**Hand-over after the customer visit: walking teaching robot**

The customer makes learning toys and consumer electronics. It wants a small humanoid robot for children of about three to eight, at home and in nurseries. The robot talks, dances, walks on two legs, shows lessons, makes video calls and works household appliances by infrared.

**What they need**
- 10,000 a year. A middle-priced product: cost matters in every choice, but it must not look or feel cheap.
- Height 380 to 480 mm, so that children on a play mat see its face. No wider than 230 mm with the arms down. No more than 2.4 kg, so that a child can lift it.
- It walks on level, hard floors by replaying stored movements, squats, and stands on either foot alone. Switched on and standing still, it must not tip on a 10° slope.
- The head turns at least 50° each way. Each arm lifts sideways through at least 130°.
- Each hand carries a 50 g flag or card holder. It need not grip.
- A colour screen of at least 2.8 inches, a camera that looks where the face looks, sound, and a touch control.
- Ten minutes of continuous walking and dancing on a charge.
- Dry indoor use. It has to pass EN 71-1 and EN 62115. Children must not reach the battery without a tool.

**What it must fit**
- Their two-cell lithium pack: 7.4 V, 2,000 mAh, 34 x 50 x 24 mm, good for 15 A, and for 30 A over ten seconds.
- Their 12 V adaptor with a 5.5 x 2.1 mm plug.
- Micro USB, mini USB, micro SIM and microSD, all reachable from outside.

**The maker**
They run board assembly, presses, moulding and die-casting machines, a machine shop and manual assembly lines. They buy motors, gears, cells, springs, turned parts, extrusions, rubber, film and displays from regular suppliers. They prefer parts that serve both sides of the robot, because every extra tool has to pay for itself at this volume.

**Design reasoning**

**Standing on one foot decides the legs**

1. *Five driven axes a leg.* I set the height at 430 mm and the legs 59 mm apart. To stand squarely over one foot, the body must move 29.5 mm sideways. The hip and ankle roll axes are 201 mm apart, so 10° of lean moves the hips 201 × sin 10° = 35 mm. Leaving out ankle roll would save two servos, but the sole would then stand on its edge. Knee, hip pitch and ankle pitch lift the foot and let the robot squat. Three axes an arm and one in the neck make 17. There is no hip yaw; the robot turns by letting its soles slip.

2. *One servo case, two gearings.* I size for 2.4 kg plus 50 g in each hand, with about 0.42 kg a leg.
   - Hip roll on one foot: (1.66 kg × 29.5 mm + 0.42 kg × 59 mm) × 9.81 = 0.72 N m.
   - Knee, squatting on one leg with the shin 35° forward: 2.26 kg × 9.81 × 59 mm × sin 35° = 0.75 N m.
   - Shoulder, with 0.2 kg of arm and the 50 g all taken at the fingertip: 0.25 kg × 9.81 × 146 mm = 0.36 N m.

   A 275:1 servo gives 0.5 N m rated, 1.5 N m at stall and 300°/s. That suits 13 joints but not hip roll or knee. Those four get the same motor and case at 440:1: 0.8 N m, 2.4 N m and 187°/s. Using 440:1 everywhere would slow every wave and head turn. On one foot, the ankle's 0.5 N m holds 2.5 kg about 20 mm off the axis, so stored poses must stay inside that.

**Links that don't loosen**

3. *One metal fork for 14 joints.* A U of 1.5 mm aluminium 5052-H32, 20 mm wide, is screwed to the servo's horn on one side and turns on an acetal bush on the other. At hip and ankle two forks stand back to back and crosswise. At elbow and knee the fork is screwed to the neighbouring servo's tail. The base twists: 3 × 0.8 N m / (20 × 1.5²) = 53 MPa at rated torque, its holes left out. A moulded fork held to 10 MPa would need 3.5 mm of wall, which makes every joint 4 mm wider. At 140,000 a year a progressive die pays, and it also taps the threads and forms the locating pegs.

4. *Shells carry load only where they must.* The thigh holds two servos and joins them through its shells, and the hand and sole are links too. Upper arm and shin shells only cover a servo and the fork on its tail.

5. *Arms borne by the trunk.* An acetal hub lies between horn and shoulder fork. Its two 34 mm flanges run on a 2 mm ring in the trunk's wall. A stalled arm tilts the hub with 1.5 N m, or about 44 N across the flanges. Hanging the arm on the 20 mm horn alone would put that moment on the servo's output bearing.

**Weight low, face high**

6. *The battery sits between the hip servos.* Their cases leave 39 mm, and the 34 x 50 x 24 mm pack fits there. In the chest it would raise the centre of mass and compete with the boards. I estimate that centre at 198 mm. On a 10° slope it moves 198 × tan 10° = 35 mm, and the rubber pads reach 49 mm forward.

7. *Screen in the chest, camera in the forehead.* The 3.2 inch display is 76 mm wide. A 92 mm ball head with two eyes has no room for it; the 116 mm trunk has. The camera turns with the face.

**Seventeen motors on a small pack**

8. *Supply.* All servos at stall take 17 × 1.5 = 25.5 A. The 2,000 mAh pack gives 15 A, and 30 A for ten seconds. The motion board carries the servo switch and current gauge, and sits the robot down above 15 A or 55 °C. It is to do so at 6.8 V too, which isn't in the model yet. The master switch cuts the logic, which opens the servo switch.

9. *Leads.* Eleven three-wire leads leave that board, each with a resettable fuse. None feeds more than two servos, whose stall current together is the 3 A that its connectors are rated for. Ribs pinch the limb leads against servo cases, and a loop or bow gives each joint slack. The arm's lead passes through the hub, and the head's through the hollow neck.

**Making it**

- *Visible shells:* ABS, injection moulded, mostly 2 mm walls with 1° of draft. Edges where the mould halves shut on each other lean 4°. Upper arm, thigh and shin split at the servos' mid-plane, so the lug screws also close the shell.
- *One tool for both sides:* arm, leg and foot pieces serve left and right. One mould makes all eight hip and ankle covers, in black and white.
- *Frame, pelvis, neck adapter:* PC-ABS, moulded. The battery cover is PA6-GF30.
- *Bushes and hubs:* acetal, moulded, because they slide.
- *Lights and windows:* moulded acrylic for eyes and thigh strips, moulded polycarbonate for the visor, die-cut polycarbonate sheet over the screen. The body-heat sensor's dome is HDPE, which passes infrared.
- *Wrist bands:* moulded TPE. *Sole pads and battery pad:* die-cut rubber and foam.
- *Four circuit boards:* reflow soldered.
- *Bought:* servos, horns, pack, display, Android core module, camera, speakers, sensors, switch and screws.

**Assembly and service**

1. Close the pelvis round the hip servos. Add the frame with the neck and shoulder servos, the main board, battery, cover and motion board.
2. Build each leg from the thigh down, then hang it on its hip servo and fit the covers.
3. Close each forearm, hang it in the fork on the shoulder roll servo's tail, and close the upper arm round that servo. Mount the arm in the fork on its hub, and fit the shoulder covers.
4. Close the head on the bench, screw it to the neck and plug it in.
5. Plug in the chest while it lies beside the robot, and screw it to the frame with two screws from behind. Plug in the back in the same way, and close it with five more.

Changing the battery means removing the back, the motion board and the battery cover. The head comes off only after the back and the chest.

**Check against the brief**

Two of the weak spots call for functions of the motion board's control that the model still lacks. The tests of both hold up the robot's release.

- Height 380 to 480 mm: met, 430 mm.
- Width 230 mm: met, 206 mm over the shoulder covers.
- Mass 2.4 kg: estimated at 2.1 kg; to be weighed. The servos with horns make 17 × 58.5 g = 1.0 kg of it.
- One foot and squat: holding torques are within rating, at 0.72 and 0.75 against 0.8 N m, with the free leg lifted but not swung outward, the arms alike on both sides, and the shin at 35°. Swinging the free leg's centre of mass more than about 18 mm outward, raising only that side's arm to the horizontal, or squatting deeper on one leg, exceeds the rating, so stored movements may do any of these only briefly. The knee's 6% in hand has to be proved by holding the squat. Walking is to be tested.
- 10° slope: holds on the estimated centre of mass, 137 mm above the ankles, which then carry 2.5 kg × 9.81 × 137 mm × sin 10° / 2 = 0.29 N m each; to be tested.
- Head 50°, arm 130°: met, 60° and 150°.
- 50 g a hand: shoulder torque met, 0.36 against 0.5 N m. How the holder sits between the rigid fingers and thumb is to be tested.
- Screen 2.8 inches: met, 3.2.
- Camera, sound and touch control: met, with the camera in the forehead, a speaker in each ear and a touch foil under the crown. The infrared sender's range through the visor is to be tested.
- Ten minutes' walking: 2.0 Ah at an estimated 7 A for the servos gives 17 minutes, less what the logic takes and what is kept back for sitting down; to be tested.
- Pack: met, with 34.6 x 50.6 x 27.3 mm of room, the last 3.3 mm filled by foam. Adaptor, card and USB sockets: each has its opening in the back; the sockets themselves are not modelled, so the fit of the plugs is to be tested.
- Dry indoor use: met; it asks for no seals.
- Battery behind a tool: met, by the back's five screws and the battery cover's four. EN 71-1 and EN 62115: to be tested, above all finger gaps at the joints and the taped-on trim.
- Cost: not costed; parts, tools and assembly have to be priced before release.

**Weak spots to mend, test or plan round**

- At a strong servo's stall the fork's base sees 160 MPa in shear, above the alloy's yield of about 110 MPa. The servo's overload cut-out acts too late to prevent that. Either the sheet must be thicker (2 mm gives 90 MPa) or the strong servos' torque limited, and the holes have to be worked in.
- The slim thread bosses in the thigh see about 28 MPa at knee stall if they take an equal share (19 N × 12.7 mm / 8.6 mm³), which leaves ABS little in hand. The tray's bosses need webs to the wall like the lid's, and screw preload and fatigue have to be added to the sum.
- The hip swings only 10° inward; its cover meets the chest's pelvis rib at about 15°.
- There are no brakes, so the robot sags without power. The motion board is to sit it down when the pack falls to 6.8 V, which costs a little walking time. The board's own supply stops under 6.3 V. The 0.5 V between them allows the current to rise from 7 A to 15 A on the way down, if pack and leads have no more than 0.5 V / 8 A = 0.06 Ω; that has to be tested on a worn pack.
- A stalled knee presses a finger caught behind it, 30 mm from the axis, with 2.4 N m / 30 mm = 80 N. When any joint lags behind its stored movement, the motion board is to stop all of them and run the movement back a little, because one knee backing off alone could topple the robot. The force at which it does so and the robot's balance meanwhile have to be tested, and it may interrupt a dance.
- The hand is cemented, so replacing an elbow servo costs a forearm.

design.py (build123d, millimetres) builds the pieces and their assembly, and ends with product, the parts list, where each made piece names the folder of its shop programs. Part 1 of 3:

FILE: design.py
"""Humanoid early education robot: 17 bus servos on stamped fork brackets, under moulded shells."""

import math
from collections import defaultdict
from functools import cache
from types import SimpleNamespace

from build123d import *


# Moulded pieces are drawn with Z along their mould's pull, and their seam at Z = 0.
# An outline is a list of circles (x, y, radius), counter-clockwise, joined by tangents; a negative radius is a hollow.

# ---- Mouldings
WALL = 2.0
RIB = 1.4
DRAFT, BOSS_DRAFT = 1.0, 0.6
SHUT_OFF = 4.0  # an opening's edge leans by this where the mould's halves shut on each other along it
INSIDE_R, ROOT_R = WALL / 2, WALL / 4  # inside corners of walls, and roots of ribs
RUN_OUT = 25.0  # openings at a seam run on this far outside, through the mould's steel
GATE_POCKET, GATE_POCKET_DEPTH = 7.0, 0.7  # room for the stub of a neighbour's gate
LIP_HEIGHT, LIP_PLAY = 1.2, 0.15
BELOW_SEAM = -2.0  # skins run on this far past the seam, for the lip
PILOT_D, CLEAR_D, WELL_D = 1.7, 2.4, 4.5  # holes for 2.2 mm tapping screws: thread, shank, head
BOSS_D, WELL_BOSS_D, WELL_FLOOR, THREAD_GRIP = 4.2, 7.0, 2.0, 8.0
CABLE_NOTCH, NOTCH_DEPTH, NOTCH_NOSE, PLUG_WAY = 7.0, 2.4, 1.25, (5.0, 10.5)
BUS_LEAD, POWER_LEAD, HEAD_LEAD_D, SIGNAL_LEAD, RIBBON_LEAD = 1.4, 2.6, 2.0, 1.0, 0.3  # a bus lead is three silicone cores of AWG 22 side by side, and this is its thickness
LEAD_BEND, RIBBON_FOLD = 3.2, 1.5  # the radius of a lead's bends in its diameters, and of a ribbon's folds
GRIP_X, GRIP_GAP = 8.0, 1.1  # ribs pinch the leads against a servo's flank

# ---- Bus servo: output along Z, tail along X
SERVO_HEAD, SERVO_BACK, SERVO_TAIL = 10.0, 28.0, 36.0
SERVO_HALF_WIDTH, SERVO_HALF_DEPTH, SERVO_CORNER = 10.0, 15.5, 4.0
LUG_X, LUG_Y, LUG_HALF, LUG_HOLE_D = 32.0, 7.0, 3.0, 2.3
SPINE_HALF_WIDTH, SPINE_HALF_DEPTH, TAIL_THREAD = 2.8, 10.0, 6.5
PLUG_SIZE, PLUG_KEY, PLUG_GRIP = (9.5, 3.8, 6.5), 1.0, 0.04  # JST EH housing, three ways, 3 A a contact; it holds by friction
SOCKET_X, SOCKET_Y, SOCKET_FLOOR, SOCKET_DEPTH, POCKET_END = 21.0, 7.5, 8.5, 5.0, -9.0  # the plug lies sunk in the flank, along Z
SPLINE_D, SPLINE_TEETH, SPLINE_ROOT, SPLINE_TOP = 5.9, 25, 14.0, 18.0  # standard 25T servo spline
HORN_D, HORN_THICK, HORN_FACE, HORN_CIRCLE = 20.0, 3.0, 19.0, 7.0
IDLER_D, IDLER_FACE = 10.0, 18.7
WINDOW_D, SEAT_PLAY, COLLAR_HEIGHT, COLLAR_END = 20.8, 0.2, 2.8, 17.0
MOTOR_RATED, MOTOR_STALL, MOTOR_SPEED = 0.5 / 275, 1.5 / 275, 300 * 275  # N m, N m, degrees a second; the gears' losses are taken off
GEARING = {"Servo": 275, "Strong servo": 440}  # one motor and case; hip roll and knee, which carry the robot on one leg, are geared lower
HORN_HOLES = [(HORN_CIRCLE, 0), (-HORN_CIRCLE, 0), (0, HORN_CIRCLE), (0, -HORN_CIRCLE)]
LUG_HOLES = [(LUG_X, LUG_Y), (LUG_X, -LUG_Y)]

# ---- Fork bracket and idler bush
FORK_THICK, FORK_HALF_WIDTH, FORK_REACH, FORK_BEND = 1.5, 10.0, 23.0, 1.5  # the arms lie under covers
FORK_OUTSIDE = HORN_FACE + FORK_THICK
FORK_CENTRE_D, FORK_HOLE_D, FORK_BORE_D = 6.0, 2.2, 8.2
FORK_THREAD, FORK_COLLAR = 2.0, 1.0  # two tapped collars in the base
PEG_D, PEG_HOLE_D, PEG_HEIGHT = 2.0, 2.1, 0.8  # half-sheared pegs; each finds a hole in the bracket that lies crosswise on it
FORK_PEGS = [(4.0, 7.2), (-4.0, -7.2)]
BUSH_D, BUSH_FLANGE_D, BUSH_LENGTH, BUSH_FLANGE, BUSH_FLOOR = 8.0, 9.4, 2.1, 1.0, 1.0
FORK_GAP = 19.3  # half the room between a fork's covers

# ---- Skeleton: heights above the floor, and distances from the middle
HEIGHT = 430.0
SHOULDER_X, SHOULDER_Z = 82.5, 306.0
LINK = SERVO_TAIL + FORK_REACH  # upper arm and shin: a servo with a bracket on its tail
CROSS = 2 * FORK_REACH  # hip and ankle: two brackets back to back
ELBOW_Z = SHOULDER_Z - LINK
LEG_X, LEG_Y = 29.5, 3.0
ANKLE_ROLL_Z = 15.0
ANKLE_Z = ANKLE_ROLL_Z + CROSS
KNEE_Z = ANKLE_Z + LINK
THIGH = 50.0
HIP_Z = KNEE_Z + THIGH
HIP_ROLL_Z = HIP_Z + CROSS
KNEE_SERVO_TILT = 14.0
NECK_SERVO_Z = 286.0
HUB_D, HUB_THICK, RUNNING_PLAY = 29.0, 3.5, 0.2
HUB_FLANGE_D, HUB_ENDS, HUB_RING = 34.0, (-2.7, 2.4), (-1.0, 1.0)  # the torso's ring runs between two flanges; levels from the horn's face
HUB_SLOT, HUB_SLOT_ANGLE, HUB_SLIT, HUB_FLOOR = (10.4, 13.0), 70.0, 1.3, 1.7
SHOULDER_SERVO_X = SHOULDER_X - FORK_REACH - HUB_THICK - HORN_FACE
LIMB_HALF = SERVO_HALF_DEPTH + 0.2 + WALL  # half the depth of a shell round a servo

# ---- Arms: X runs down the arm from its servo's axis
DISC_R, DISC_FACE, DISC_FIELD_R, DISC_STEP = 20.5, 25.0, 17.0, 0.5
BRIDGE_X, BRIDGE_WIDTH, BRIDGE_TOP, BRIDGE_SCREW, BRIDGE_JOINT = 20.5, 7.0, 22.8, 16.2, 9.0
ARM_R, ARM_EDGE, ARM_WALL_END = 17.0, 4.0, 38.0
UPPER_ARM = [(0, 0, ARM_R), (LINK, 0, ARM_R)]
UPPER_ARM_FLARE = (21.0, 43.0, 24.5)  # from, to, and the height of the elbow plate
PALM = [(0, 0, 18), (14, -47, -30), (47, -2, 15), (62, -9.6, 6), (62.5, 3.6, -6.9), (61, 16.5, 5.8), (53, 7.5, 15), (31, 47, -30), (14, 47, -30)]
FINGER = [(59, -9.8, 5.4), (70, -7, 5.4), (82, 0.2, 4.6), (66, 9, -12.8)]
THUMB = [(59, 16.3, 5.2), (74, 16.3, 5)]
FINGER_HALF, FINGER_EDGE, PALM_EDGE = 12.5, 3.0, 4.5
FOREARM_SCREWS = [(-13.9, 0), (0, -13.9)]  # under the elbow plates
FOREARM_NOTCH, FOREARM_PEG_D, FOREARM_PEG_END = (-12, 12), 2.2, 6.0
DIAMOND_WIDTH, DIAMOND_R = 1.6, 0.5  # the second peg is relieved toward the first
BAND_X, BAND_WIDTH, BAND_DEPTH, BAND_PROUD, BAND_STRETCH = 30.0, 2.7, 0.7, 0.2, 0.2

# ---- Legs
CROSS_R, CROSS_HALF, CROSS_WALL, CROSS_BELT = 12.0, 24.0, 1.7, 26.0
CROSS_FRONT = [(0, 0, CROSS_R), (24, -16, 8), (70, -20, 4), (70, 20, 4), (24, 16, 8)]
CROSS_SIDE = [(-20, -17, 7), (20.5, -17, 7), (37, -24.5, -11), (CROSS, 0, CROSS_R), (37, 24.5, -11), (20.5, 17, 7), (-20, 17, 7)]
COVER_HOOKS, COVER_HOOK_WIDTH, COVER_HOOK_THICK, COVER_BARB = (12.1, -15.9), 3.5, 2.4, 0.7  # the two halves' hooks pass each other
COVER_JAW_Y, COVER_JAW_WIDTH, COVER_JAW_ROOT, COVER_JAW_LAP = 6.0, 5.0, 20.8, 2.0
# thigh: X down from the hip axis, Y to the rear
THIGH_OUTLINE = [(0, 0, 15.5), (42, -3.8, 30), (54.5, -24.6, 12.5), (THIGH + 0.5, LEG_Y, 16.5), (25, 45, -30)]
THIGH_EDGE = 4.0
PANEL_X, PANEL_LENGTH, PANEL_WIDTH, PANEL_RISE = 22.0, 60.0, 21.0, 0.5
STRIP_X, STRIP_LENGTH, STRIP_WIDTH = 22.5, 39.0, 3.0
STRIP_FLANGE, STRIP_FLANGE_X, STRIP_RIBS, STRIP_LAMP = (31.0, 6.0, 1.2), -3.0, 12.5, (22.0, 5.0, 1.2)
# shin: X up from the ankle axis, Y to the front
SHIN_OUTLINE = [(-5, 4, 12), (-5, -2, 12), (28, -34, -20), (LINK, 0, 20.5), (49.5, 28.5, -7), (37, 22.5, 5.5), (25, 16, 6), (15.5, 20, -4)]
SHIN_FLARE = (12.0, 35.0, 25.5)
SHIN_EDGE, SHIN_LIP, SHIN_REAR_END = 3.0, 41.5, 34.5
# foot: origin on the floor under the ankle, X outward; rows of (height, inner, outer, half length, fullness)
SOLE_BOTTOM, SOLE_TOP, SOLE_POST = 0.5, 6.0, 2.3
FOOT_ROWS = [(4, 28, 56, 58.5, 4.5), (12, 27.3, 54.8, 57, 4.5), (20, 24.5, 52, 54, 4.3), (28, 19, 47.5, 48.5, 4), (34, 12.5, 41, 42, 3.8), (38, 5, 34, 35, 3.5), (40.5, -3, 26, 28, 3.2), (41.5, -8, 20, 21, 3)]
FOOT_OPENING, FOOT_OPENING_HALF, SKIRT_Z = 37.0, 25.0, 27.0
FOOT_GATE_Y = FOOT_OPENING_HALF + 2.5
FOOT_SCREWS = [(x, y) for x in (-8, 35) for y in (-35, 35)]
PAD_X, PAD_Y, PAD_LENGTH, PAD_WIDTH, PAD_CORNER, PAD_THICK = 13.5, 45.5, 60.0, 13.0, 5.0, 1.0

# ---- Torso: Y is the height, Z points out of the chest or the back
# rows of (height, half width, chest depth, back depth, chest fullness, back fullness)
TORSO_ROWS = [(188, 49.5, 27.5, 27.5, 4.5, 5), (205, 49.5, 31, 31, 4.5, 5), (219, 49.3, 34, 34, 4.3, 5), (232, 48.5, 36.5, 36.5, 4, 5), (245, 48.8, 38.5, 38.5, 3.8, 5),
              (256, 50.5, 40, 39.5, 3.6, 5), (268, 53.5, 41, 40.5, 3.4, 5), (280, 56.6, 42, 41, 3.3, 5), (292, 58, 42.5, 41, 3.2, 5), (304, 58, 41.5, 40.5, 3.2, 4.8),
              (314, 58, 38, 38, 3.2, 4.5), (321, 57.8, 32, 33, 3.2, 4), (325, 56, 26, 27, 3.2, 3.6), (328, 46, 20, 20.5, 3, 3.2), (331.5, 24, 11, 11, 2.6, 2.6)]
BIB_BOTTOM, BIB_CORNER, BIB_BEVEL, BIB_BEVEL_ANGLE = 194.0, (50.0, 223.0), (6.0, 0.9), 44.0
HIP_ARCH_TOP, HIP_ARCH_HALF, HIP_ARCH_R, ARCH_BEAD = 244.0, 24.7, 16.0, (2.5, 0.7)
NECK_Z, NECK_R, NECK_TUBE_D = 335.8, 17.5, 24.0
COLLAR_ROWS = [(300, 50, 39.5, 38.5, 2.5, 2.8), (312, 46, 36.5, 36, 2.4, 2.6), (320, 39, 32.5, 32.5, 2.3, 2.4), (327, 30, 27, 27, 2.1, 2.2), (NECK_Z, NECK_R, NECK_R, NECK_R, 2, 2)]
COLLAR_SCOOP = [[(-11, low, 6), (11, low, 6), (33, 345, 6), (-33, 345, 6)] for low in (312.5, 320)]  # chest, back
SCREEN_Z, SCREEN_SIZE, SCREEN_CORNER, BEZEL_SIZE, BEZEL_FACE = 272.0, (71.0, 47.5), 2.5, (80.5, 57.5), 46.0
WINDOW_THICK, DISPLAY_SIZE, DISPLAY_FACE = 1.0, (76.0, 53.0, 2.6), 43.8
DOME_Z, DOME_R, DOME_CENTRE, DOME_WALL = 320.5, 7.0, 31.0, 0.8
LENSLET_THICK, LENSLET_TILT, LENSLETS = 1.2, 40.0, 6
MIC_Z, MIC_D, MIC_SEAT = 303.5, 5.0, 39.0
BUTTON_Z, BUTTON_SIZE, BUTTON_FACE, BUTTON_SLOPE = 229.0, (35.0, 15.0), 36.7, 10.5
BUTTON_PEG_X, BUTTON_PEG_Y, BUTTON_BACK, BUTTON_STEM, BUTTON_LUG_DEPTH = 24.5, 4.0, 29.6, 31.6, 3.2
BUTTON_WALL, BUTTON_BOW, BOW_WIDTH, BOW_THICK = 1.5, (21.0, 11.0), 1.8, 1.7
TORSO_SCREWS = [(33, 323, 0), (-33, 323, 0), (50, 274, -4), (-50, 274, -4), (0, 207, 6)]  # x, height, and where the bosses meet
TORSO_WELL_D = 6.2
TORSO_WELL_STEPS = [20, 20, 26, 26, 20]  # where the wells narrow; higher at the flanks, so that no feather edge stands there
PORT_PANEL, PORT_FLOOR, PORT_WALL = (2.5, 283.0, 61.0, 14.0), 38.4, 1.4
JACK_FACE, NAIL_SCOOP = 39.2, (9.0, 6.5, 0.5)
PORT_BOARD_Z, PORT_BOARD_X, PORT_BOARD_Y = 285.5, (-45.5, 35.0), (SERVO_HEAD + 0.2, 36.7)  # the servos' cases back it against a plug's push
PORT_BOARD_CORNER = (6.0, 2.5)  # cut back where the shell curves
PORTS = {"mini": (-20.0, 8.6, 4.6), "usb": (-8.5, 8.4, 3.4), "sim": (7.0, 13.5, 2.2), "card": (24.5, 12.0, 2.7), "jack": (-35.0, 9.8, 11.6)}  # x, width, height
CHARGE_LAMP, BACK_PINHOLE, HANGER_Z, HANGER_SEAT = (-42.3, 283.5), (-16.0, 304.0), 294.5, 38.5
SWITCH_Z, SWITCH_SEAT, SWITCH_CUT = 226.0, 32.8, (12.7, 19.0)  # cut-out of a KCD1 rocker switch
PELVIS_TOP, PELVIS_EDGE = 266.0, 5.0
PELVIS_OUTLINE = [(-34, 219, 18), (34, 219, 18), (53.5, 241, -8), (39.5, PELVIS_TOP - 6, 6), (-39.5, PELVIS_TOP - 6, 6), (-53.5, 241, -8)]
PELVIS_CABLE_HOLE, PELVIS_GRIP_Z = (40.5, 256.8), 208.0
LEG_LEAD_SLOT = (8.0, 5.6, 210.8, 3.0, 204.0)  # x, width, top, its distance from the seam, and the top of its notch in the side wall
MOTION_BOARD_HOLES, MOTION_BOARD_RESTS = [(35.5, 258), (-35.5, 258)], [(side * x, y) for side in (-1, 1) for x, y in ((22, 240), (19.5, 253))]
PELVIS_BOSSES = [(33, 258), (-33, 258), (12, 242), (-12, 242)]
BATTERY_SIZE, BATTERY_Z, BATTERY_BED, BATTERY_PLAY = (34.0, 50.0, 24.0), 238.0, 11.3, 0.3
BATTERY_PAD, BATTERY_PAD_CORNER, BATTERY_PAD_Z = (30.0, 26.0, 5.0), 3.0, 243.0  # squeezed to 3.3
COVER_LENGTH, COVER_UNDER, COVER_SEAT, COVER_EAR, COVER_EAR_WIDTH = 49.2, 16.0, 15.2, 1.6, 5.4  # the battery's cover; its ends leave room for the gate's stub
COVER_SCREWS, COVER_WINDOW = [(15, 208), (-15, 208), (22, 259), (-22, 259)], (11.0, 7.0, 1.5, -10.0, 220.5)  # the window passes an XT30 plug
FRAME_BACK, FRAME_FRONT, FRAME_REACH = 20.0, 22.0, -12.0
FRAME_OUTLINE = [(-8, 225, 3), (8, 225, 3), (15, 234, -3), (37, 241, 3), (45, 268, 3), (42, 310, 3), (17, 317, 3), (-17, 317, 3), (-42, 310, 3), (-45, 268, 3), (-37, 241, 3), (-15, 234, -3)]
FRAME_SHELF, FRAME_SHELF_END, FRAME_SLOT, ANTENNA_Z = 2.1, 47.0, (44.0, 9.0), 307.0
FRAME_RIBS = [(25, 311), (41, 295)]  # x and top; the arm's lead swings over the outer one
SHELF_ROOT, STIRRUP_HALF_WIDTH, STIRRUP_TIP, SLOT_TOP = 2.4, 12.5, 11.0, 27.0
FRAME_SCREWS = [(16.5, 315), (-16.5, 315)]
BOARD_THICK, BOARD_HOLE_D = 1.6, 2.4
MAIN_BOARD_Z = 24.5
MAIN_BOARD = [(-9, 223, 2), (9, 223, 2), (13, 234, -2), (37, 238.5, 2), (37, 267.5, 2), (-37, 267.5, 2), (-37, 238.5, 2), (-13, 234, -2)]
MAIN_BOARD_HOLES = [(34, 243), (-34, 243), (34, 264), (-34, 264)]
MOTION_BOARD = [(-37, 239.5, 2), (37, 239.5, 2), (37, 272, 2), (-37, 272, 2)]
PORT_BOARD = [(-23, PORT_BOARD_Y[0] + 1, 1), (28, PORT_BOARD_Y[0] + 1, 1), (PORT_BOARD_X[1] - 1, 18, 1), (PORT_BOARD_X[1] - 1, PORT_BOARD_Y[1] - 1, 1),
              (PORT_BOARD_X[0] + PORT_BOARD_CORNER[0], PORT_BOARD_Y[1] - 1, 1), (PORT_BOARD_X[0] + 1, PORT_BOARD_Y[1] - 1 - PORT_BOARD_CORNER[1], 1),
              (PORT_BOARD_X[0] + 1, 19, 1)]  # its front corners clear the shoulder servos' leads
MAIN_SOCKETS = {"motion": (-23.5, 245.6), "port": (-23, 255.2), "antenna": (-20, 265), "display": (24, 265.2), "head": (24, 256.5), "camera": (22, 247.5), "heat": (31.5, 249.5), "microphone": (22, 241.5)}
MOTION_SOCKETS = {"battery": (-12.8, 244.6), "thermistor": (-1.5, 240.6), "switch": (6, 240.8), "charger": (14.8, 240.8), "main": (14.5, 247.6), "neck": (0, 270.8),
                  **{f"{side} {lead}": (s * x, y) for side, s in (("left", -1), ("right", 1))
                     for lead, x, y in (("arm", 11.5, 270.8), ("shoulder", 23, 270.8), ("hip", 35.5, 267), ("leg", 29.4, 241.6))}}
PORT_SOCKETS = {"charger": (5, 15.3), "main": (17, 15.8)}
CORE_SIZE, CORE_Z = (30.0, 26.0, 2.8), 254.0

# ---- Head: origin in the middle of the ball, Y up, Z to the front
HEAD_R, CROWN_PROUD = 46.0, 0.5
HEAD_Z = HEIGHT - HEAD_R - CROWN_PROUD
VISOR_INSIDE = HEAD_R - WALL
SKULL_R = VISOR_INSIDE - 0.1  # the shells are sunk to this radius under visor and eyes
HEAD_NECK_Y = NECK_Z + 0.5 - HEAD_Z
EAR_TILT, EAR_SEAM, EAR_FACE, EAR_R, EAR_DISC_R, EAR_DISC_THICK, EAR_RECESS = 7.0, 31.4, 44.3, 22.0, 18.2, 1.3, 2.8
EAR_HOLE_R, EAR_CATCH, HOOK_FACE, HOOK_THICK, HOOK_WIDTH, HOOK_BARB = 17.6, 29.15, 17.3, 1.6, 5.2, 0.9
EAR_PEG_R, EAR_PEG_D = 16.5, 1.6
SPEAKER_D, SPEAKER_DEPTH, SPEAKER_SEAT, SPEAKER_SOCKET = 26.0, 9.0, 39.9, (4.2, 2.2, 3.0)
EYE_X, EYE_SIZE, EYE_RIM, EYE_FLOOR = 22.8, (12.6, 15.4), 2.0, 45.2
EYE_LEDGE, EYE_WINDOW_X, EYE_WINDOW_END, EYE_LAMPS = 1.8, EYE_X + 0.5, 21.0, [(13, 0), (20, 11), (25.8, 0), (20, -11)]
VISOR_FRONT, VISOR_REAR, VISOR_TILT = -5.5, 14.5, 10.0
CROWN_SIZE = (46.0, 34.0, 8.0)
CAMERA_Y, CAMERA_RING_D, LENS_D, CAMERA_SEAT, CAMERA_SIDE = 23.5, 9.5, 5.6, 30.5, 8.5
MOUTH_Y, MOUTH_SIZE, MOUTH_BACK, INFRARED_Y = -28.0, (6.5, 2.1), 42.9, 10.0
HEAD_SCREWS, HEAD_JOINT = [(19, -20), (-19, -20)], 14.0
NECK_SCREWS, NECK_PAD, KEYWAY_HALF, ADAPTER_TOP = [(6, -42), (-6, -42)], 12.8, 8.6, 346.0
HEAD_BOARD = [(-23.5, -14, 2.5), (23.5, -14, 2.5), (25.5, -4, 2.5), (25.5, 14, 2.5), (-25.5, 14, 2.5), (-25.5, -4, 2.5)]
HEAD_SOCKETS = {"main": (0, -13), "right speaker": (-11.5, -13), "left speaker": (11.5, -13), "touch": (16.5, 13.2)}
HEAD_BOARD_Z, HEAD_BOARD_HOLES, INFRARED_D = 17.0, [(9, 12.5), (-9, 12.5)], 9.0


# ======== Drawing helpers

def contour(circles, inset=0.0, z=0.0):
    """The wire round an outline's circles at height z, drawn in by inset."""
    rounds = [(Vector(x, y, z), r - inset) for x, y, r in circles]
    if len(rounds) == 1:
        return Wire.make_circle(rounds[0][1], Plane(rounds[0][0]))
    normals = []
    for (a, ra), (b, rb) in zip(rounds, rounds[1:] + rounds[:1]):
        normals.append(math.atan2(b.Y - a.Y, b.X - a.X) - math.acos((ra - rb) / (b - a).length))
    spot = lambda k, angle: rounds[k][0] + Vector(math.cos(angle), math.sin(angle)) * rounds[k][1]
    edges = []
    for k, (start, end) in enumerate(zip(normals[-1:] + normals, normals)):
        sweep = (end - start) % math.tau - (math.tau if rounds[k][1] < 0 else 0)
        edges.append(Edge.make_three_point_arc(spot(k, start), spot(k, start + sweep / 2), spot(k, end)))
        edges.append(Edge.make_line(spot(k, end), spot((k + 1) % len(rounds), end)))
    return Wire(edges)


def oblong(width, height, r, x=0.0, y=0.0):
    """The outline of a rectangle with round corners."""
    return [(x + u * (width / 2 - r), y + v * (height / 2 - r), r) for u, v in ((-1, -1), (1, -1), (1, 1), (-1, 1))]


def slope(degrees):
    return math.tan(math.radians(degrees))


def pad(circles, root, tip, inset=0.0, draft=DRAFT, edge=0.0, size_at=None):
    """An outline raised from root to tip, narrowing by its draft; true to size at the root, or at size_at."""
    way, size_at = math.copysign(1, tip - root), root if size_at is None else size_at
    solid = Solid.make_loft([contour(circles, inset + (z - size_at) * way * slope(draft), z) for z in (root, tip)], ruled=True)
    return solid.fillet(edge, solid.faces().sort_by(Axis.Z)[-(way > 0)].edges()) if edge else solid


def post(x, y, d, root, tip, draft=BOSS_DRAFT):
    """A round boss or core pin of diameter d at its tip."""
    plane, length = Plane((x, y, tip), z_dir=(0, 0, root - tip)), abs(root - tip)
    return Solid.make_cone(d / 2, d / 2 + length * slope(draft), length, plane) if draft else Solid.make_cylinder(d / 2, length, plane)


def block(x=(-400, 400), y=(-400, 400), z=(-400, 400)):
    """A box between limits; open wherever none is given."""
    return Solid.make_box(max(x) - min(x), max(y) - min(y), max(z) - min(z), Plane((min(x), min(y), min(z))))


def rib(x, y, root, tip):
    """A drafted rib that fills the limits x and y at its root."""
    lean = abs(tip - root) * slope(BOSS_DRAFT)
    ends = [Wire.make_polygon([(min(x) + d, min(y) + d, z), (max(x) - d, min(y) + d, z), (max(x) - d, max(y) - d, z), (min(x) + d, max(y) - d, z)]) for d, z in ((0, root), (lean, tip))]
    return Solid.make_loft(ends, ruled=True)


def rooted(solid, level, r=ROOT_R):
    """A rib or wall that stands on a floor at that level, with its root rounded."""
    floor = block(z=(level, level - math.copysign(1, solid.center().Z - level)))
    whole = (solid + floor).solid()
    root = [edge for face in whole.faces().filter_by(Plane.XY) for wire in face.inner_wires() for edge in wire.edges()]
    return whole.fillet(r, root) - floor


def rounded_end(solid, r, end=-1):
    """Rounds the rim of a solid's highest face, or with end = 0 of its lowest."""
    return solid.solid().fillet(r, solid.faces().sort_by(Axis.Z)[end].edges())


def across(circles, inset=0.0, half=100.0):
    """An outline in X and Z, drawn through along Y."""
    return Solid.extrude(Face(contour(circles, inset, -half)), (0, 0, 2 * half)).rotate(Axis.X, 90)


def doorway(start, half, r):
    """The room beyond X = start between the two plates of a fork; it is widest at the seam."""
    lean = (half - r + 20) * slope(SHUT_OFF)
    return across([(start + r - lean, -20, r), (start + 80, -20, r), (start + 80, half - r, r), (start + r, half - r, r)])


def oval(a, b, z, x=0.0, y=0.0, tip=60.0, draft=0.0):
    """An elliptic prism from z to tip, with half axes a and b at z."""
    lean = (tip - z) * slope(draft)
    ring = lambda d, level: Wire.make_ellipse(max(a, b) - d, min(a, b) - d, Plane((x, y, level), x_dir=(1, 0, 0) if a >= b else (0, 1, 0), z_dir=(0, 0, 1)))
    return Solid.make_loft([ring(0, z), ring(lean, tip)], ruled=True) if draft else Solid.extrude(Face(ring(0, z)), (0, 0, tip - z))


def ball(r, seam=(0, 0, -1)):
    """A sphere with its poles on the X axis, and its seam on the side that is cut away."""
    return Solid.make_sphere(r, Plane((0, 0, 0), x_dir=seam, z_dir=(1, 0, 0)))


def above(solid, z=0.0):
    return solid & block(z=(z, 400))


def even_rows(rows, count):
    """Rows at even steps on smooth curves through the given ones, which they never overshoot."""
    steps = [math.hypot(b[0] - a[0], max(abs(v - u) for u, v in zip(a[1:4], b[1:4]))) for a, b in zip(rows, rows[1:])]
    rates = [[(v - u) / h for u, v in zip(a, b)] for a, b, h in zip(rows, rows[1:], steps)]
    slopes = [rates[0], *([2 * p * q / (p + q) if p * q > 0 else 0 for p, q in zip(a, b)] for a, b in zip(rates, rates[1:])), rates[-1]]
    out = []
    for i in range(count):
        s, k = i * sum(steps) / (count - 1), 0
        while k < len(steps) - 1 and s > steps[k]:
            s, k = s - steps[k], k + 1
        t, h = s / steps[k], steps[k]
        out.append([(1 + 2 * t) * (1 - t) ** 2 * a + t * (1 - t) ** 2 * h * p + t * t * (3 - 2 * t) * b + t * t * (t - 1) * h * q for a, b, p, q in zip(rows[k], rows[k + 1], slopes[k], slopes[k + 1])])
    return out


def inner_rows(rows, wall):
    """Rows (height, three sizes, fullness) that lie one wall inside the given ones."""
    out = []
    for k, row in enumerate(rows):
        a, b = rows[max(k - 1, 0)], rows[min(k + 1, len(rows) - 1)]
        leans = [(a[i] - b[i]) / (b[0] - a[0]) for i in (1, 2, 3)]
        drop = wall * math.sin(math.atan(sum(leans) / 3))
        out.append([row[0] - drop, *(size - wall * math.hypot(1, lean) + drop * lean for size, lean in zip(row[1:4], leans)), *row[4:]])
    return out


def full_round(angle, fullness):
    """A point of the unit superellipse: fullness 2 is a circle, 6 nearly a square."""
    c, s = math.cos(angle), math.sin(angle)
    r = (abs(c) ** fullness + abs(s) ** fullness) ** (-1 / fullness)
    return r * c, r * s


def half_shell(skin, rim=None, wall=WALL, rim_from=-400.0):
    """Half a housing from its skin, a function of the depth under the surface; beyond X = rim_from its rim is plain, a "lip" or a "rebate"."""
    with BuildPart() as shell:
        add(above(skin(0)))
        if rim == "lip":
            add(skin((wall + LIP_PLAY) / 2) & block((rim_from + 2 * LIP_PLAY, 400), z=(-LIP_HEIGHT, 0.5)))
        if rim == "rebate":
            add(skin((wall - LIP_PLAY) / 2) & block((rim_from, 400), z=(-1, LIP_HEIGHT + 2 * LIP_PLAY)), mode=Mode.SUBTRACT)
        add(skin(wall), mode=Mode.SUBTRACT)
    return shell.part


def inside(skin, first, *others):
    """Bosses and ribs, cut off where they have run well into the wall."""
    return (Compound(first.fuse(*others).solids()) if others else first) & skin(1.3)


def past_seam(x, y, tip, well):
    """The end of a boss that reaches over the seam, into the other shell."""
    return post(x, y, WELL_BOSS_D if well else BOSS_D, 0, tip)


def screw_boss(x, y, tip, well, draft=BOSS_DRAFT):
    """The boss of a tapping screw: wide on the side of its head, slim on the side of its thread."""
    return post(x, y, WELL_BOSS_D if well else BOSS_D, tip + 55, tip, draft)


def screw_well(x, y, tip):
    """The sunk hole for a tapping screw's head and shank."""
    return post(x, y, WELL_D, tip + 55, tip + WELL_FLOOR) + post(x, y, CLEAR_D, tip + WELL_FLOOR + 1, tip, 0)


def pilot(x, y, mouth, end):
    """The hole in which a tapping screw cuts its thread. It is true to size halfway along that thread, and its draft closes it toward the point."""
    return post(x, y, PILOT_D - 2 * (abs(end - mouth) - THREAD_GRIP / 2) * slope(BOSS_DRAFT), mouth, end)


def screw_hole(x, y, tip, well, depth=11.0):
    return screw_well(x, y, tip) if well else pilot(x, y, tip, tip + depth)


def cable_notch(outline, x, y, leads=1):
    """The leads' way through a seam, near (x, y); the wall ends in a round nose on each side of it."""
    wall, depth = contour(outline, WALL / 2), leads * NOTCH_DEPTH
    middle = wall.param_at_point(wall.closest_points((x, y, 0))[0])
    lean = lambda z: (depth - z) * slope(SHUT_OFF)
    end = lambda side, z: (middle + side * (CABLE_NOTCH / 2 + NOTCH_NOSE + lean(z)) / wall.length) % 1
    spot = lambda side, z, out=0: wall @ end(side, z) + (wall % end(side, z)).rotate(Axis.Z, 90) * out * (1.5 * WALL + 2 * lean(z)) + Vector(0, 0, z)
    gap = Solid.make_loft([Wire.make_polygon([spot(side, z, out) for side, out in ((-1, 1), (1, 1), (1, -1), (-1, -1))]) for z in (-3, depth)], ruled=True)
    return gap.cut(*(post(spot(side, 0).X, spot(side, 0).Y, 2 * (NOTCH_NOSE - 4 * slope(SHUT_OFF)), depth + 1, -4, SHUT_OFF) for side in (-1, 1)))


def lead_grips(*flanks):
    """Ribs that pinch the leads against a servo's flanks, and keep a joint's pull off the plugs."""
    return [rib((GRIP_X - RIB / 2, GRIP_X + RIB / 2), (flank * (SERVO_HALF_WIDTH + GRIP_GAP), flank * 22), LIMB_HALF, 2) for flank in flanks]


@cache
def servo_collar():
    """The low wall that locates a servo's case in a shell."""
    case = oblong(60, 2 * SERVO_HALF_WIDTH, SERVO_CORNER, 30 - SERVO_HEAD)
    low, high = LIMB_HALF - WALL - COLLAR_HEIGHT, LIMB_HALF + 1
    wall = pad(case, high, low, -SEAT_PLAY - RIB, BOSS_DRAFT, size_at=low) - pad(case, low - 1, high + 1, -SEAT_PLAY, BOSS_DRAFT, size_at=low)
    return wall & rib((-20, COLLAR_END), (-20, 20), high + 1, low - 1)


def servo_seat(skin, at, wells, grips=()):
    """What a shell gains for a servo: its collar, two bosses that clamp the fixing lug, and the leads' grips."""
    return inside(skin, at * servo_collar(), *(at * screw_boss(x, y, LUG_HALF, wells) for x, y in LUG_HOLES), *lead_grips(*grips))


def horn_window(at=Location()):
    return at * post(0, 0, WINDOW_D, 30, LIMB_HALF - WALL - COLLAR_HEIGHT - 1, 0)


def lug_holes(at, wells):
    return [at * screw_hole(x, y, LUG_HALF, wells, 12.5) for x, y in LUG_HOLES]


def flared(circles, flare, edge, depth):
    """The skin of a link that is slim round its servo and flares out over the next fork."""
    start, end, high = flare
    angle = 2 * math.atan((high - LIMB_HALF) / (end - start))
    r = 0.48 * (end - start) / math.sin(angle)
    roof = [(-60, -20, 5), (110, -20, 5), (110, high - 5, 5), (end, high - r, r), (start, LIMB_HALF + r, -r), (-60, LIMB_HALF - 5, 5)]
    solid = (pad(circles, BELOW_SEAM - depth, 30, depth, size_at=0) & across(roof, depth)).solid()
    return rounded_roof(solid, max(edge - depth, 0.6))


def rounded_roof(solid, r):
    """Rounds the edges between a skin's roof and its drafted sides."""
    sides = [face for face in solid.faces() if abs(face.normal_at().Z) < 0.05]
    side_edges = {edge for face in sides for edge in face.edges()}
    roof_edges = {edge for face in solid.faces() if face.normal_at().Z >= 0.05 for edge in face.edges()}
    return solid.fillet(r, list(side_edges & roof_edges))


# ======== Joint pieces

def plug_section(tight=0.0):
    """A bus plug's outline, keyed by one cut corner."""
    x, y = (PLUG_SIZE[0] - tight) / 2, (PLUG_SIZE[1] - tight) / 2
    return Face(Wire.make_polygon([(-x + PLUG_KEY, -y), (x, -y), (x, y), (-x, y), (-x, -y + PLUG_KEY)]))


def socket_at(flank):
    """The floor of the socket in a servo's flank, 1 or -1; Y points out of the flank."""
    return Pos(SOCKET_X, flank * SOCKET_Y, SOCKET_FLOOR) * Rot(0, 0, 90 - 90 * flank)


def make_bus_plug():
    with BuildPart() as plug:
        extrude(plug_section(), PLUG_SIZE[2], dir=(0, 0, -1))
        chamfer(plug.faces().sort_by(Axis.Z)[-1].edges(), 0.3)
    return plug.part


def make_servo_case():
    with BuildPart() as case:
        with BuildSketch(Plane.XY.offset(-SERVO_HALF_DEPTH)) as plan:
            with Locations(((SERVO_BACK - SERVO_HEAD) / 2, 0)):
                Rectangle(SERVO_BACK + SERVO_HEAD, 2 * SERVO_HALF_WIDTH)
            fillet(plan.vertices().group_by(Axis.X)[0], SERVO_CORNER)
        extrude(amount=2 * SERVO_HALF_DEPTH)
        with BuildSketch() as lug:  # fixing lug
            with Locations((LUG_X, 0)):
                Rectangle(SERVO_TAIL - SERVO_BACK, 2 * SERVO_HALF_WIDTH)
            fillet(lug.vertices().group_by(Axis.X)[-1], 3)
            with Locations(*LUG_HOLES):
                Circle(LUG_HOLE_D / 2, mode=Mode.SUBTRACT)
        extrude(amount=LUG_HALF, both=True)
        with Locations((LUG_X, 0)):  # spine, with two M2 holes in its end
            Box(SERVO_TAIL - SERVO_BACK, 2 * SPINE_HALF_WIDTH, 2 * SPINE_HALF_DEPTH)
        with Locations(Plane.YZ.offset(SERVO_TAIL)), Locations(*HORN_HOLES[2:]):
            Hole(1, TAIL_THREAD)
        add(post(0, 0, IDLER_D, -SERVO_HALF_DEPTH, -IDLER_FACE, 0))
        chamfer(case.faces().sort_by(Axis.Z)[0].edges(), 0.5)  # leads the fork on
        add(post(0, 0, 2.5, -IDLER_FACE, 6 - IDLER_FACE, 0), mode=Mode.SUBTRACT)
        for d, floor in ((18.5, SERVO_HALF_DEPTH - 0.7), (10, SPLINE_ROOT - 0.5), (6.1, 8)):  # room for screw tips, horn and output
            add(post(0, 0, d, SERVO_HALF_DEPTH, floor, 0), mode=Mode.SUBTRACT)
        for flank in (1, -1):  # two keyed three-pin bus sockets, each at the end of a pocket that takes the plug and the lead's bend
            extrude(socket_at(flank) * plug_section(PLUG_GRIP), SOCKET_DEPTH, dir=(0, 0, -1), mode=Mode.SUBTRACT)
            add(socket_at(flank) * block((-5, 5), (-PLUG_SIZE[1] / 2 - 0.1, 5), (POCKET_END - SOCKET_FLOOR, -SOCKET_DEPTH)), mode=Mode.SUBTRACT)
    return case.part


def spline_section(z):
    """The 25 teeth of a servo's output."""
    corners = [Vector(SPLINE_D / 2 - 0.3 * (k % 2), 0, z).rotate(Axis.Z, k * 180 / SPLINE_TEETH) for k in range(2 * SPLINE_TEETH)]
    return Face(Wire.make_polygon(corners))


def make_servo_output():
    with BuildPart() as output:
        add(post(0, 0, 6, SPLINE_ROOT, 8.05, 0))
        extrude(spline_section(SPLINE_ROOT), SPLINE_TOP - SPLINE_ROOT, dir=(0, 0, 1))
        with Locations((0, 0, SPLINE_TOP)):
            Hole(1.5, 7)
    return output.part


def make_servo_horn():
    with BuildPart() as horn:
        with BuildSketch(Plane.XY.offset(HORN_FACE)):
            Circle(HORN_D / 2)
            with Locations(*HORN_HOLES):
                Circle(1, mode=Mode.SUBTRACT)
        extrude(amount=-HORN_THICK)
        chamfer(horn.faces().sort_by(Axis.Z)[-1].outer_wire().edges(), 0.4)
        add(post(0, 0, 9, HORN_FACE, SPLINE_ROOT, 0))
        extrude(spline_section(SPLINE_ROOT), SPLINE_TOP - SPLINE_ROOT, dir=(0, 0, 1), mode=Mode.SUBTRACT)
        Hole(1.6)
    return horn.part


def make_fork_bracket():
    """A U of sheet: one arm takes the horn, the other turns on the idler bush. Two of them peg and screw together, back to back and crosswise."""
    base = Plane.YZ.offset(FORK_REACH)
    with BuildPart() as fork:
        with BuildSketch(Plane.XZ):
            with Locations((FORK_REACH - 40, 0)):
                RectangleRounded(80, 2 * FORK_OUTSIDE, FORK_BEND + FORK_THICK)
                RectangleRounded(80 - 2 * FORK_THICK, 2 * HORN_FACE, FORK_BEND, mode=Mode.SUBTRACT)
        extrude(amount=FORK_HALF_WIDTH, both=True)
        with BuildSketch():
            with Locations((FORK_REACH, 0)):
                SlotCenterToCenter(2 * FORK_REACH, 2 * FORK_HALF_WIDTH)
        extrude(amount=FORK_OUTSIDE, both=True, mode=Mode.INTERSECT)
        with BuildSketch(Plane.XY.offset(FORK_OUTSIDE)):
            Circle(FORK_CENTRE_D / 2)
            with Locations(*HORN_HOLES):
                Circle(FORK_HOLE_D / 2)
        extrude(amount=-FORK_THICK, mode=Mode.SUBTRACT)
        add([base * post(y, z, FORK_THREAD + FORK_THICK, 0, -FORK_THICK - FORK_COLLAR, 0) for y, z in HORN_HOLES[:2]])
        with BuildSketch(base):
            Circle(FORK_CENTRE_D / 2)
            for d, spots in ((FORK_THREAD, HORN_HOLES[:2]), (FORK_HOLE_D, HORN_HOLES[2:]), (PEG_HOLE_D, [(z, y) for y, z in FORK_PEGS])):
                with Locations(*spots):
                    Circle(d / 2)
        extrude(amount=-FORK_THICK - FORK_COLLAR, mode=Mode.SUBTRACT)
        add([base * post(y, z, PEG_D, 0, PEG_HEIGHT, 0) for y, z in FORK_PEGS])
        add([base * post(y, z, PEG_D, -FORK_THICK, PEG_HEIGHT - FORK_THICK, 0) for y, z in FORK_PEGS], mode=Mode.SUBTRACT)
        with BuildSketch(Plane.XY.offset(-HORN_FACE)):
            Circle(FORK_BORE_D / 2)
            with Locations(*HORN_HOLES[2:]):
                Circle(PILOT_D / 2)
        extrude(amount=-FORK_THICK, mode=Mode.SUBTRACT)
    return fork.part


def make_idler_bush():
    top = BUSH_LENGTH + BUSH_FLANGE
    with BuildPart() as bush:
        with BuildSketch(Plane.XZ):
            Polygon((1.35, 0), (BUSH_D / 2 - 0.3, 0), (BUSH_D / 2, 0.3), (BUSH_D / 2, BUSH_LENGTH), (BUSH_FLANGE_D / 2, BUSH_LENGTH), (BUSH_FLANGE_D / 2, top),
                    (2.55, top), (2.5, BUSH_FLOOR), (1.35, BUSH_FLOOR), align=None)
        revolve(axis=Axis.Z)
    return bush.part


def hub_slit():
    """The arm's lead is pressed in through it sideways, core by core."""
    return block((HUB_SLOT[1] - 1, HUB_FLANGE_D), (-HUB_SLIT / 2, HUB_SLIT / 2), HUB_ENDS).rotate(Axis.Z, HUB_SLOT_ANGLE / 2 - 8)


def make_shoulder_hub():
    """Carries the shoulder bracket on the horn. Its two flanges run on the torso's ring, which so takes the arm's tilting moment; the arm's lead lies inside its rim."""
    (low, high), (inner, outer), flange = HUB_ENDS, HUB_SLOT, HUB_FLANGE_D / 2
    groove = HUB_RING[0] - RUNNING_PLAY, HUB_RING[1] + RUNNING_PLAY
    with BuildPart() as hub:
        with BuildSketch(Plane.XZ):
            Polygon((FORK_CENTRE_D / 2, 0), (HORN_D / 2 + 0.1, 0), (HORN_D / 2 + 0.3, -0.8), (outer + 0.1, -0.8), (HUB_D / 2, low), (flange, low), (flange, groove[0] - 0.3),
                    (flange - 0.3, groove[0]), (HUB_D / 2, groove[0]), (HUB_D / 2, groove[1]), (flange - 0.3, groove[1]), (flange, groove[1] + 0.3), (flange, high),
                    (inner - 0.1, high), (inner - 0.2, HUB_THICK), (FORK_CENTRE_D / 2, HUB_THICK), align=None)
        revolve(axis=Axis.Z)
        with BuildSketch(Plane.XY.offset(high)):
            for turn in (0, 90, 180, 270):
                with BuildLine(mode=Mode.PRIVATE) as way:
                    CenterArc((0, 0), (inner + outer) / 2, turn - HUB_SLOT_ANGLE / 2 + 6, HUB_SLOT_ANGLE - 12)
                SlotArc(way.edge(), outer - inner)
        extrude(amount=low - high, mode=Mode.SUBTRACT)
        sector = Solid.make_cylinder((inner + outer) / 2, -low, Plane.XY.offset(low), HUB_SLOT_ANGLE)  # leaves four lugs, which centre it on the horn
        add([sector.rotate(Axis.Z, turn - HUB_SLOT_ANGLE / 2) for turn in (0, 90, 180, 270)], mode=Mode.SUBTRACT)
        with BuildSketch(Plane.XY.offset(HUB_THICK)):
            with Locations(*HORN_HOLES):
                Circle(FORK_HOLE_D / 2)
            with Locations(*FORK_PEGS, *((-x, y) for x, y in FORK_PEGS)):
                Circle(PEG_HOLE_D / 2)
        extrude(amount=-HUB_THICK, mode=Mode.SUBTRACT)
        add([hub_slit(), *(post(x, y, WELL_D, HUB_THICK, HUB_FLOOR, 0) for x, y in HORN_HOLES[:2])], mode=Mode.SUBTRACT)
    return hub.part


# ======== Arms

@cache
def disc_skin(depth):
    """The round cap of a shoulder cover, with its raised field."""
    cap = pad([(0, 0, DISC_R)], FORK_GAP - depth, DISC_FACE - DISC_STEP - depth, depth, edge=2.4 - depth, size_at=FORK_GAP)
    return cap if depth else cap + pad([(0, 0, DISC_FIELD_R)], DISC_FACE - 2, DISC_FACE, draft=30, size_at=DISC_FACE)


def bracket_way():
    """The room of the fork bracket under a shoulder cover's bridge."""
    return block((0, 30), (-FORK_HALF_WIDTH - 0.2, FORK_HALF_WIDTH + 0.2), (FORK_GAP - 2, FORK_OUTSIDE + 0.2))


def shoulder_wells():
    """Two of the horn's screws bear on the bare bracket, and two hold the cover."""
    bridge = [screw_well(BRIDGE_X, y, -BRIDGE_JOINT) for y in (BRIDGE_SCREW, -BRIDGE_SCREW)]
    return [*bridge, *(post(x, y, WELL_D, DISC_FACE + 1, FORK_OUTSIDE) for x, y in HORN_HOLES[:2]), *(screw_well(x, y, FORK_OUTSIDE - 0.5) for x, y in HORN_HOLES[2:])]


def shoulder_pilots():
    return [pilot(BRIDGE_X, y, BRIDGE_JOINT, BRIDGE_TOP - WALL) for y in (BRIDGE_SCREW, -BRIDGE_SCREW)]


def shoulder_cover(rear):
    """X points to the torso. The rear half is held by two of the horn's screws, and holds the front half by two more."""
    with BuildPart() as cover:
        add(disc_skin(0))
        add(pad(oblong(BRIDGE_WIDTH, 2 * BRIDGE_SCREW + BRIDGE_WIDTH, 2.8, BRIDGE_X), FORK_GAP, BRIDGE_TOP, edge=0.5))
        add(pad(oblong(8, 25, 1, BRIDGE_X - 4), FORK_GAP, BRIDGE_TOP - 0.3))
        add([disc_skin(WALL - DISC_STEP), bracket_way()], mode=Mode.SUBTRACT)
        add([pad(oblong(BRIDGE_WIDTH, BRIDGE_WIDTH, 2.8, BRIDGE_X, y), FORK_GAP, -BRIDGE_JOINT if rear else BRIDGE_JOINT, draft=BOSS_DRAFT) for y in (BRIDGE_SCREW, -BRIDGE_SCREW)])
        if rear:
            add([post(x, y, WELL_BOSS_D, DISC_FACE - 1, FORK_OUTSIDE) for x, y in HORN_HOLES])
        add(shoulder_wells() if rear else shoulder_pilots(), mode=Mode.SUBTRACT)
    return cover.part


def make_shoulder_cover_rear():
    return shoulder_cover(rear=True)


def make_shoulder_cover_front():
    return shoulder_cover(rear=False)


@cache
def upper_arm_skin(depth):
    return flared(UPPER_ARM, UPPER_ARM_FLARE, ARM_EDGE, depth)


def upper_arm_openings():
    """The forearm's room between the elbow plates, and the cable notch on top of the shoulder."""
    return [doorway(ARM_WALL_END, LIMB_HALF + 0.6, 4), cable_notch(UPPER_ARM, -ARM_R, 0)]


def upper_arm_half(rear):
    with BuildPart() as half:
        add(half_shell(upper_arm_skin, "rebate" if rear else "lip"))
        add(servo_seat(upper_arm_skin, Location(), wells=rear, grips=(1, -1)))
        add([horn_window(), *lug_holes(Location(), wells=rear), *upper_arm_openings()], mode=Mode.SUBTRACT)
    return half.part


def make_upper_arm_rear():
    return upper_arm_half(rear=True)


def make_upper_arm_front():
    return upper_arm_half(rear=False)


@cache
def palm_skin(depth):
    return pad(PALM, BELOW_SEAM - depth, LIMB_HALF - depth, depth, edge=PALM_EDGE - depth, size_at=0)


@cache
def forearm_skin(depth):
    fingers = [pad(outline, BELOW_SEAM - depth, FINGER_HALF - depth, depth, edge=FINGER_EDGE - depth, size_at=0) for outline in (FINGER, THUMB)]
    return palm_skin(depth).fuse(*fingers)


def wrist_groove():
    return rib((BAND_X - BAND_WIDTH / 2 - 0.3, BAND_X + BAND_WIDTH / 2 + 0.3), (-30, 30), LIMB_HALF + 1, -1) - palm_skin(BAND_DEPTH)

def forearm_pegs():
    """A round peg and a diamond one, so that both find the servo's lug however the holes' distance strays."""
    (x, y), (u, v) = LUG_HOLES
    long, short = FOREARM_PEG_D / 2 - DIAMOND_R, DIAMOND_WIDTH / 2 - DIAMOND_R
    diamond = [(u + long, v, DIAMOND_R), (u, v + short, DIAMOND_R), (u - long, v, DIAMOND_R), (u, v - short, DIAMOND_R)]
    return [pad(outline, LUG_HALF + 0.5, -FOREARM_PEG_END, draft=BOSS_DRAFT, edge=0.4, size_at=0) for outline in ([(x, y, FOREARM_PEG_D / 2)], diamond)]


def forearm_half(wells):
    """Two screws close the elbow's end; from the wrist to the fingertips the halves are cemented along a lip."""
    with BuildPart() as half:
        add(half_shell(forearm_skin, "rebate" if wells else "lip", rim_from=BAND_X + BAND_WIDTH))
        add(inside(palm_skin, servo_collar(), *lead_grips(1), *(screw_boss(x, y, 0, wells) for x, y in FOREARM_SCREWS)))
        add(inside(palm_skin, *(screw_boss(x, y, LUG_HALF, False) for x, y in LUG_HOLES)))
        if wells:  # the other half's pegs pass through the servo's lug into these sockets
            add([post(x, y, FOREARM_PEG_D - 0.1, LUG_HALF, FOREARM_PEG_END + 0.5) for x, y in LUG_HOLES], mode=Mode.SUBTRACT)
        else:
            add(forearm_pegs())
        add([horn_window(), cable_notch(PALM, *FOREARM_NOTCH), *(screw_hole(x, y, 0, wells) for x, y in FOREARM_SCREWS)], mode=Mode.SUBTRACT)
        add(wrist_groove(), mode=Mode.SUBTRACT)
        if wells:
            mirror(about=Plane.XY, mode=Mode.REPLACE)
    return half.part


def make_forearm_lid():
    return forearm_half(wells=True)


def make_forearm_tray():
    return forearm_half(wells=False)


def make_wrist_band():
    """A ring that is stretched over the hand; Z runs along the arm."""
    with BuildPart() as band:
        for depth, mode in ((-BAND_PROUD, Mode.ADD), (BAND_DEPTH + BAND_STRETCH, Mode.SUBTRACT)):
            with BuildSketch():
                RectangleRounded(2 * (LIMB_HALF - depth), 2 * (ARM_R - depth), PALM_EDGE - depth)
            extrude(amount=BAND_WIDTH, mode=mode)
    return band.part


# ======== Legs

@cache
def cross_skin(depth):
    """X runs from the roll axis to the pitch axis."""
    solid = (pad(CROSS_FRONT, BELOW_SEAM - depth, 30, depth, BOSS_DRAFT, size_at=0) & across(CROSS_SIDE, depth)).solid()
    return rounded_roof(solid, 2.2 - depth)


def cross_openings():
    """Room for what turns in the roll fork and in the pitch fork."""
    roll = doorway(-FORK_REACH, FORK_GAP, 4).mirror(Plane.YZ)
    pitch = pad(oblong(60, 2 * FORK_GAP, 1.5, CROSS_BELT + 30), -5, 30, draft=0)
    return [roll, pitch]


def belt_land():
    """Blunts the belt's inner edge, past which the leads slide."""
    return pad(oblong(4, 2 * FORK_GAP, 0.5, CROSS_BELT), FORK_GAP - 4, FORK_GAP, draft=SHUT_OFF)


def cross_screw_holes():
    return [post(x, y, CLEAR_D - 0.1, CROSS_HALF + 1, FORK_OUTSIDE) for x, y in HORN_HOLES[2:]]


def cover_hook(y):
    """A long finger that lies on the pitch bracket's base: a step rests on its near edge, and a barb catches behind the far one. A blade frees it."""
    face, catch, root = FORK_REACH - 0.1, -FORK_HALF_WIDTH - 0.05, CROSS_HALF - 1.2
    width = (y - COVER_HOOK_WIDTH / 2, y + COVER_HOOK_WIDTH / 2)
    with BuildPart() as hook:
        add(rib((face + 0.2 - COVER_HOOK_THICK, face + 0.2), width, root, catch - 3))
        add(rib((face - 1, FORK_REACH + COVER_BARB + 0.2), width, root, FORK_HALF_WIDTH + 0.2))
        with BuildSketch(Plane.XZ.offset(-y)):
            Polygon((face - 0.5, catch), (face - 0.5, catch - 2.9), (face - 0.1, catch - 2.9), (FORK_REACH + COVER_BARB, catch - 1), (FORK_REACH + COVER_BARB, catch), align=None)
        extrude(amount=COVER_HOOK_WIDTH / 2 - 0.4, both=True)
    return hook.part


def cover_jaw():
    """Lies on the other face of that base, and so keeps the barbs in."""
    outline = oblong(RIB, COVER_JAW_WIDTH, 0.68, FORK_REACH + FORK_THICK + RIB / 2 - 0.05, COVER_JAW_Y)
    return pad(outline, COVER_JAW_ROOT, FORK_HALF_WIDTH - COVER_JAW_LAP, draft=BOSS_DRAFT, edge=0.45)


def make_cross_cover():
    """One of the two like halves that cover the brackets of a hip or an ankle: screwed at the roll axis, and hooked at the belt."""
    edge = FORK_HALF_WIDTH + 0.3
    with BuildPart() as cover:
        add(half_shell(cross_skin, wall=CROSS_WALL))
        add([post(x, y, BOSS_D, CROSS_HALF - 1, FORK_OUTSIDE) for x, y in HORN_HOLES[2:]])
        add([*cross_screw_holes(), *cross_openings(), belt_land()], mode=Mode.SUBTRACT)
        add([rib((5, FORK_REACH - 1), (side * edge, side * (edge + RIB)), CROSS_HALF - 1.2, FORK_GAP) for side in (-1, 1)])  # stiffen the roof, beside the bracket's arm
        add([cover_jaw(), *(cover_hook(y) for y in COVER_HOOKS)])
    return cover.part


THIGH_SERVOS = [Location(), Pos(THIGH, LEG_Y) * Rot(0, 0, -90 - KNEE_SERVO_TILT)]
THIGH_NOTCHES = [(-9, 11.5, 2), (THIGH + 5.5, LEG_Y + 15, 1)]  # x, y, leads


@cache
def thigh_skin(depth):
    return pad(THIGH_OUTLINE, BELOW_SEAM - depth, LIMB_HALF - depth, depth, edge=THIGH_EDGE - depth, size_at=0)


def thigh_front():
    """The plane of the thigh's slanted front: X down along it from the hip, Z out of it."""
    face = max(contour(THIGH_OUTLINE).edges().filter_by(GeomType.LINE), key=lambda edge: edge.length * (edge.center().Y < 0))
    start, end = sorted((face @ 0, face @ 1), key=lambda point: point.X)
    along = (end - start).normalized()
    return Plane(start, along, (along.Y, -along.X, 0)).location


def strip_slot():
    return thigh_front() * pad(oblong(STRIP_LENGTH, STRIP_WIDTH, 1, STRIP_X), -4, 2, -LIP_PLAY, 0)


def thigh_openings():
    return [strip_slot(), *(cable_notch(THIGH_OUTLINE, *notch) for notch in THIGH_NOTCHES)]


def strip_ribs():
    """They reach round the strip's flange, and back it against a finger."""
    _, width, thick = STRIP_FLANGE
    spots = [STRIP_X + STRIP_FLANGE_X + side * STRIP_RIBS for side in (-1, 1)]
    room = block(y=(0, WALL + thick + 0.2), z=(-1, width / 2 + 0.2))
    return [thigh_front() * Rot(90, 0, 0).inverse() * (rib((x - RIB / 2, x + RIB / 2), (0, 6.3), LIMB_HALF, 0.2) - room) for x in spots]


def thigh_half(wells):
    with BuildPart() as half:
        add(half_shell(thigh_skin, "rebate" if wells else "lip"))
        panel = across([(PANEL_X + end * (PANEL_LENGTH - PANEL_WIDTH) / 2, 0, PANEL_WIDTH / 2) for end in (-1, 1)]) & block(y=(-60, -5))
        add(above((thigh_skin(-PANEL_RISE) & panel) - thigh_skin(0.4)))
        for at in THIGH_SERVOS:
            add(servo_seat(thigh_skin, at, wells))
        add(inside(thigh_skin, *lead_grips(1), *strip_ribs()))
        if wells:  # webs from the knee servo's bosses to the wall
            add(inside(thigh_skin, *(THIGH_SERVOS[1] * rib((x, x + 12), (y - 1.8, y + 1.8), LIMB_HALF, LUG_HALF + 0.5) for x, y in LUG_HOLES)))
        for at in THIGH_SERVOS:
            add([horn_window(at), *lug_holes(at, wells)], mode=Mode.SUBTRACT)
        add(thigh_openings(), mode=Mode.SUBTRACT)
        if not wells:
            mirror(about=Plane.XY, mode=Mode.REPLACE)
    return half.part


def make_thigh_lid():
    return thigh_half(wells=True)


def make_thigh_tray():
    return thigh_half(wells=False)


def make_thigh_strip():
    """An opal light guide in the thigh's seam; its flange lies between the wall and two pairs of ribs, and carries the lamp."""
    length, width, thick = STRIP_FLANGE
    with BuildPart() as strip:
        add(pad(oblong(STRIP_LENGTH, STRIP_WIDTH, 1), 0, WALL + PANEL_RISE + 0.1, draft=BOSS_DRAFT))
        add(pad(oblong(length, width, 1, STRIP_FLANGE_X), 0, -thick))
    return strip.part


@cache
def shin_skin(depth):
    return flared(SHIN_OUTLINE, SHIN_FLARE, SHIN_EDGE, depth)


def shin_openings():
    """The thigh's room between the knee discs, lower at the back, and the notch for the foot's cable."""
    rear = doorway(SHIN_REAR_END, FORK_GAP, 3) & block(y=(-60, -SERVO_HALF_WIDTH - 1.5))
    return [doorway(SHIN_LIP, FORK_GAP, 3), rear, cable_notch(SHIN_OUTLINE, -12, -10.5)]


def shin_half(wells):
    with BuildPart() as half:
        add(half_shell(shin_skin, "rebate" if wells else "lip"))
        add(servo_seat(shin_skin, Location(), wells, grips=(1,)))
        add([horn_window(), *lug_holes(Location(), wells), *shin_openings()], mode=Mode.SUBTRACT)
        if not wells:
            mirror(about=Plane.XY, mode=Mode.REPLACE)
    return half.part


def make_shin_lid():
    return shin_half(wells=True)


def make_shin_tray():
    return shin_half(wells=False)


def foot_section(z, inner, outer, half, fullness):
    points = [full_round(math.pi + k * math.tau / 40, fullness) for k in range(40)]
    points = [((outer - inner) / 2 + u * (outer + inner) / 2, v * half, z) for u, v in points]
    return Wire([Edge.make_spline(points, periodic=True, parameters=list(range(41)))])


@cache
def foot_dome(depth):
    return Solid.make_loft([foot_section(*row) for row in inner_rows(even_rows(FOOT_ROWS, 14), depth)])


def foot_opening(grow=0.0, low=0.0):
    """The ankle's room, open toward the other foot."""
    return pad(oblong(100, 2 * FOOT_OPENING_HALF, 3, FOOT_OPENING - 50), 50, low, -grow, size_at=SKIRT_Z)


def foot_hollow():
    """The room under the cover, rounded where the opening's skirt meets the dome."""
    room = (foot_dome(WALL) - foot_opening(WALL)).solid()
    dome = room.faces().sort_by(SortBy.AREA)[-1]
    room = room.fillet(INSIDE_R, [edge for edge in dome.edges() if edge.center().Z > SKIRT_Z])
    return [above(room, SKIRT_Z), foot_dome(WALL) & block(z=(0, SKIRT_Z))]


def make_foot_cover():
    with BuildPart() as cover:
        add(above(foot_dome(0), SOLE_TOP))
        for room in (*foot_hollow(), foot_opening()):
            add(room, mode=Mode.SUBTRACT)
        add(inside(foot_dome, *(screw_boss(x, y, SOLE_TOP, False) for x, y in FOOT_SCREWS)))
        add([pilot(x, y, SOLE_TOP, SOLE_TOP + 16) for x, y in FOOT_SCREWS], mode=Mode.SUBTRACT)
    return cover.part
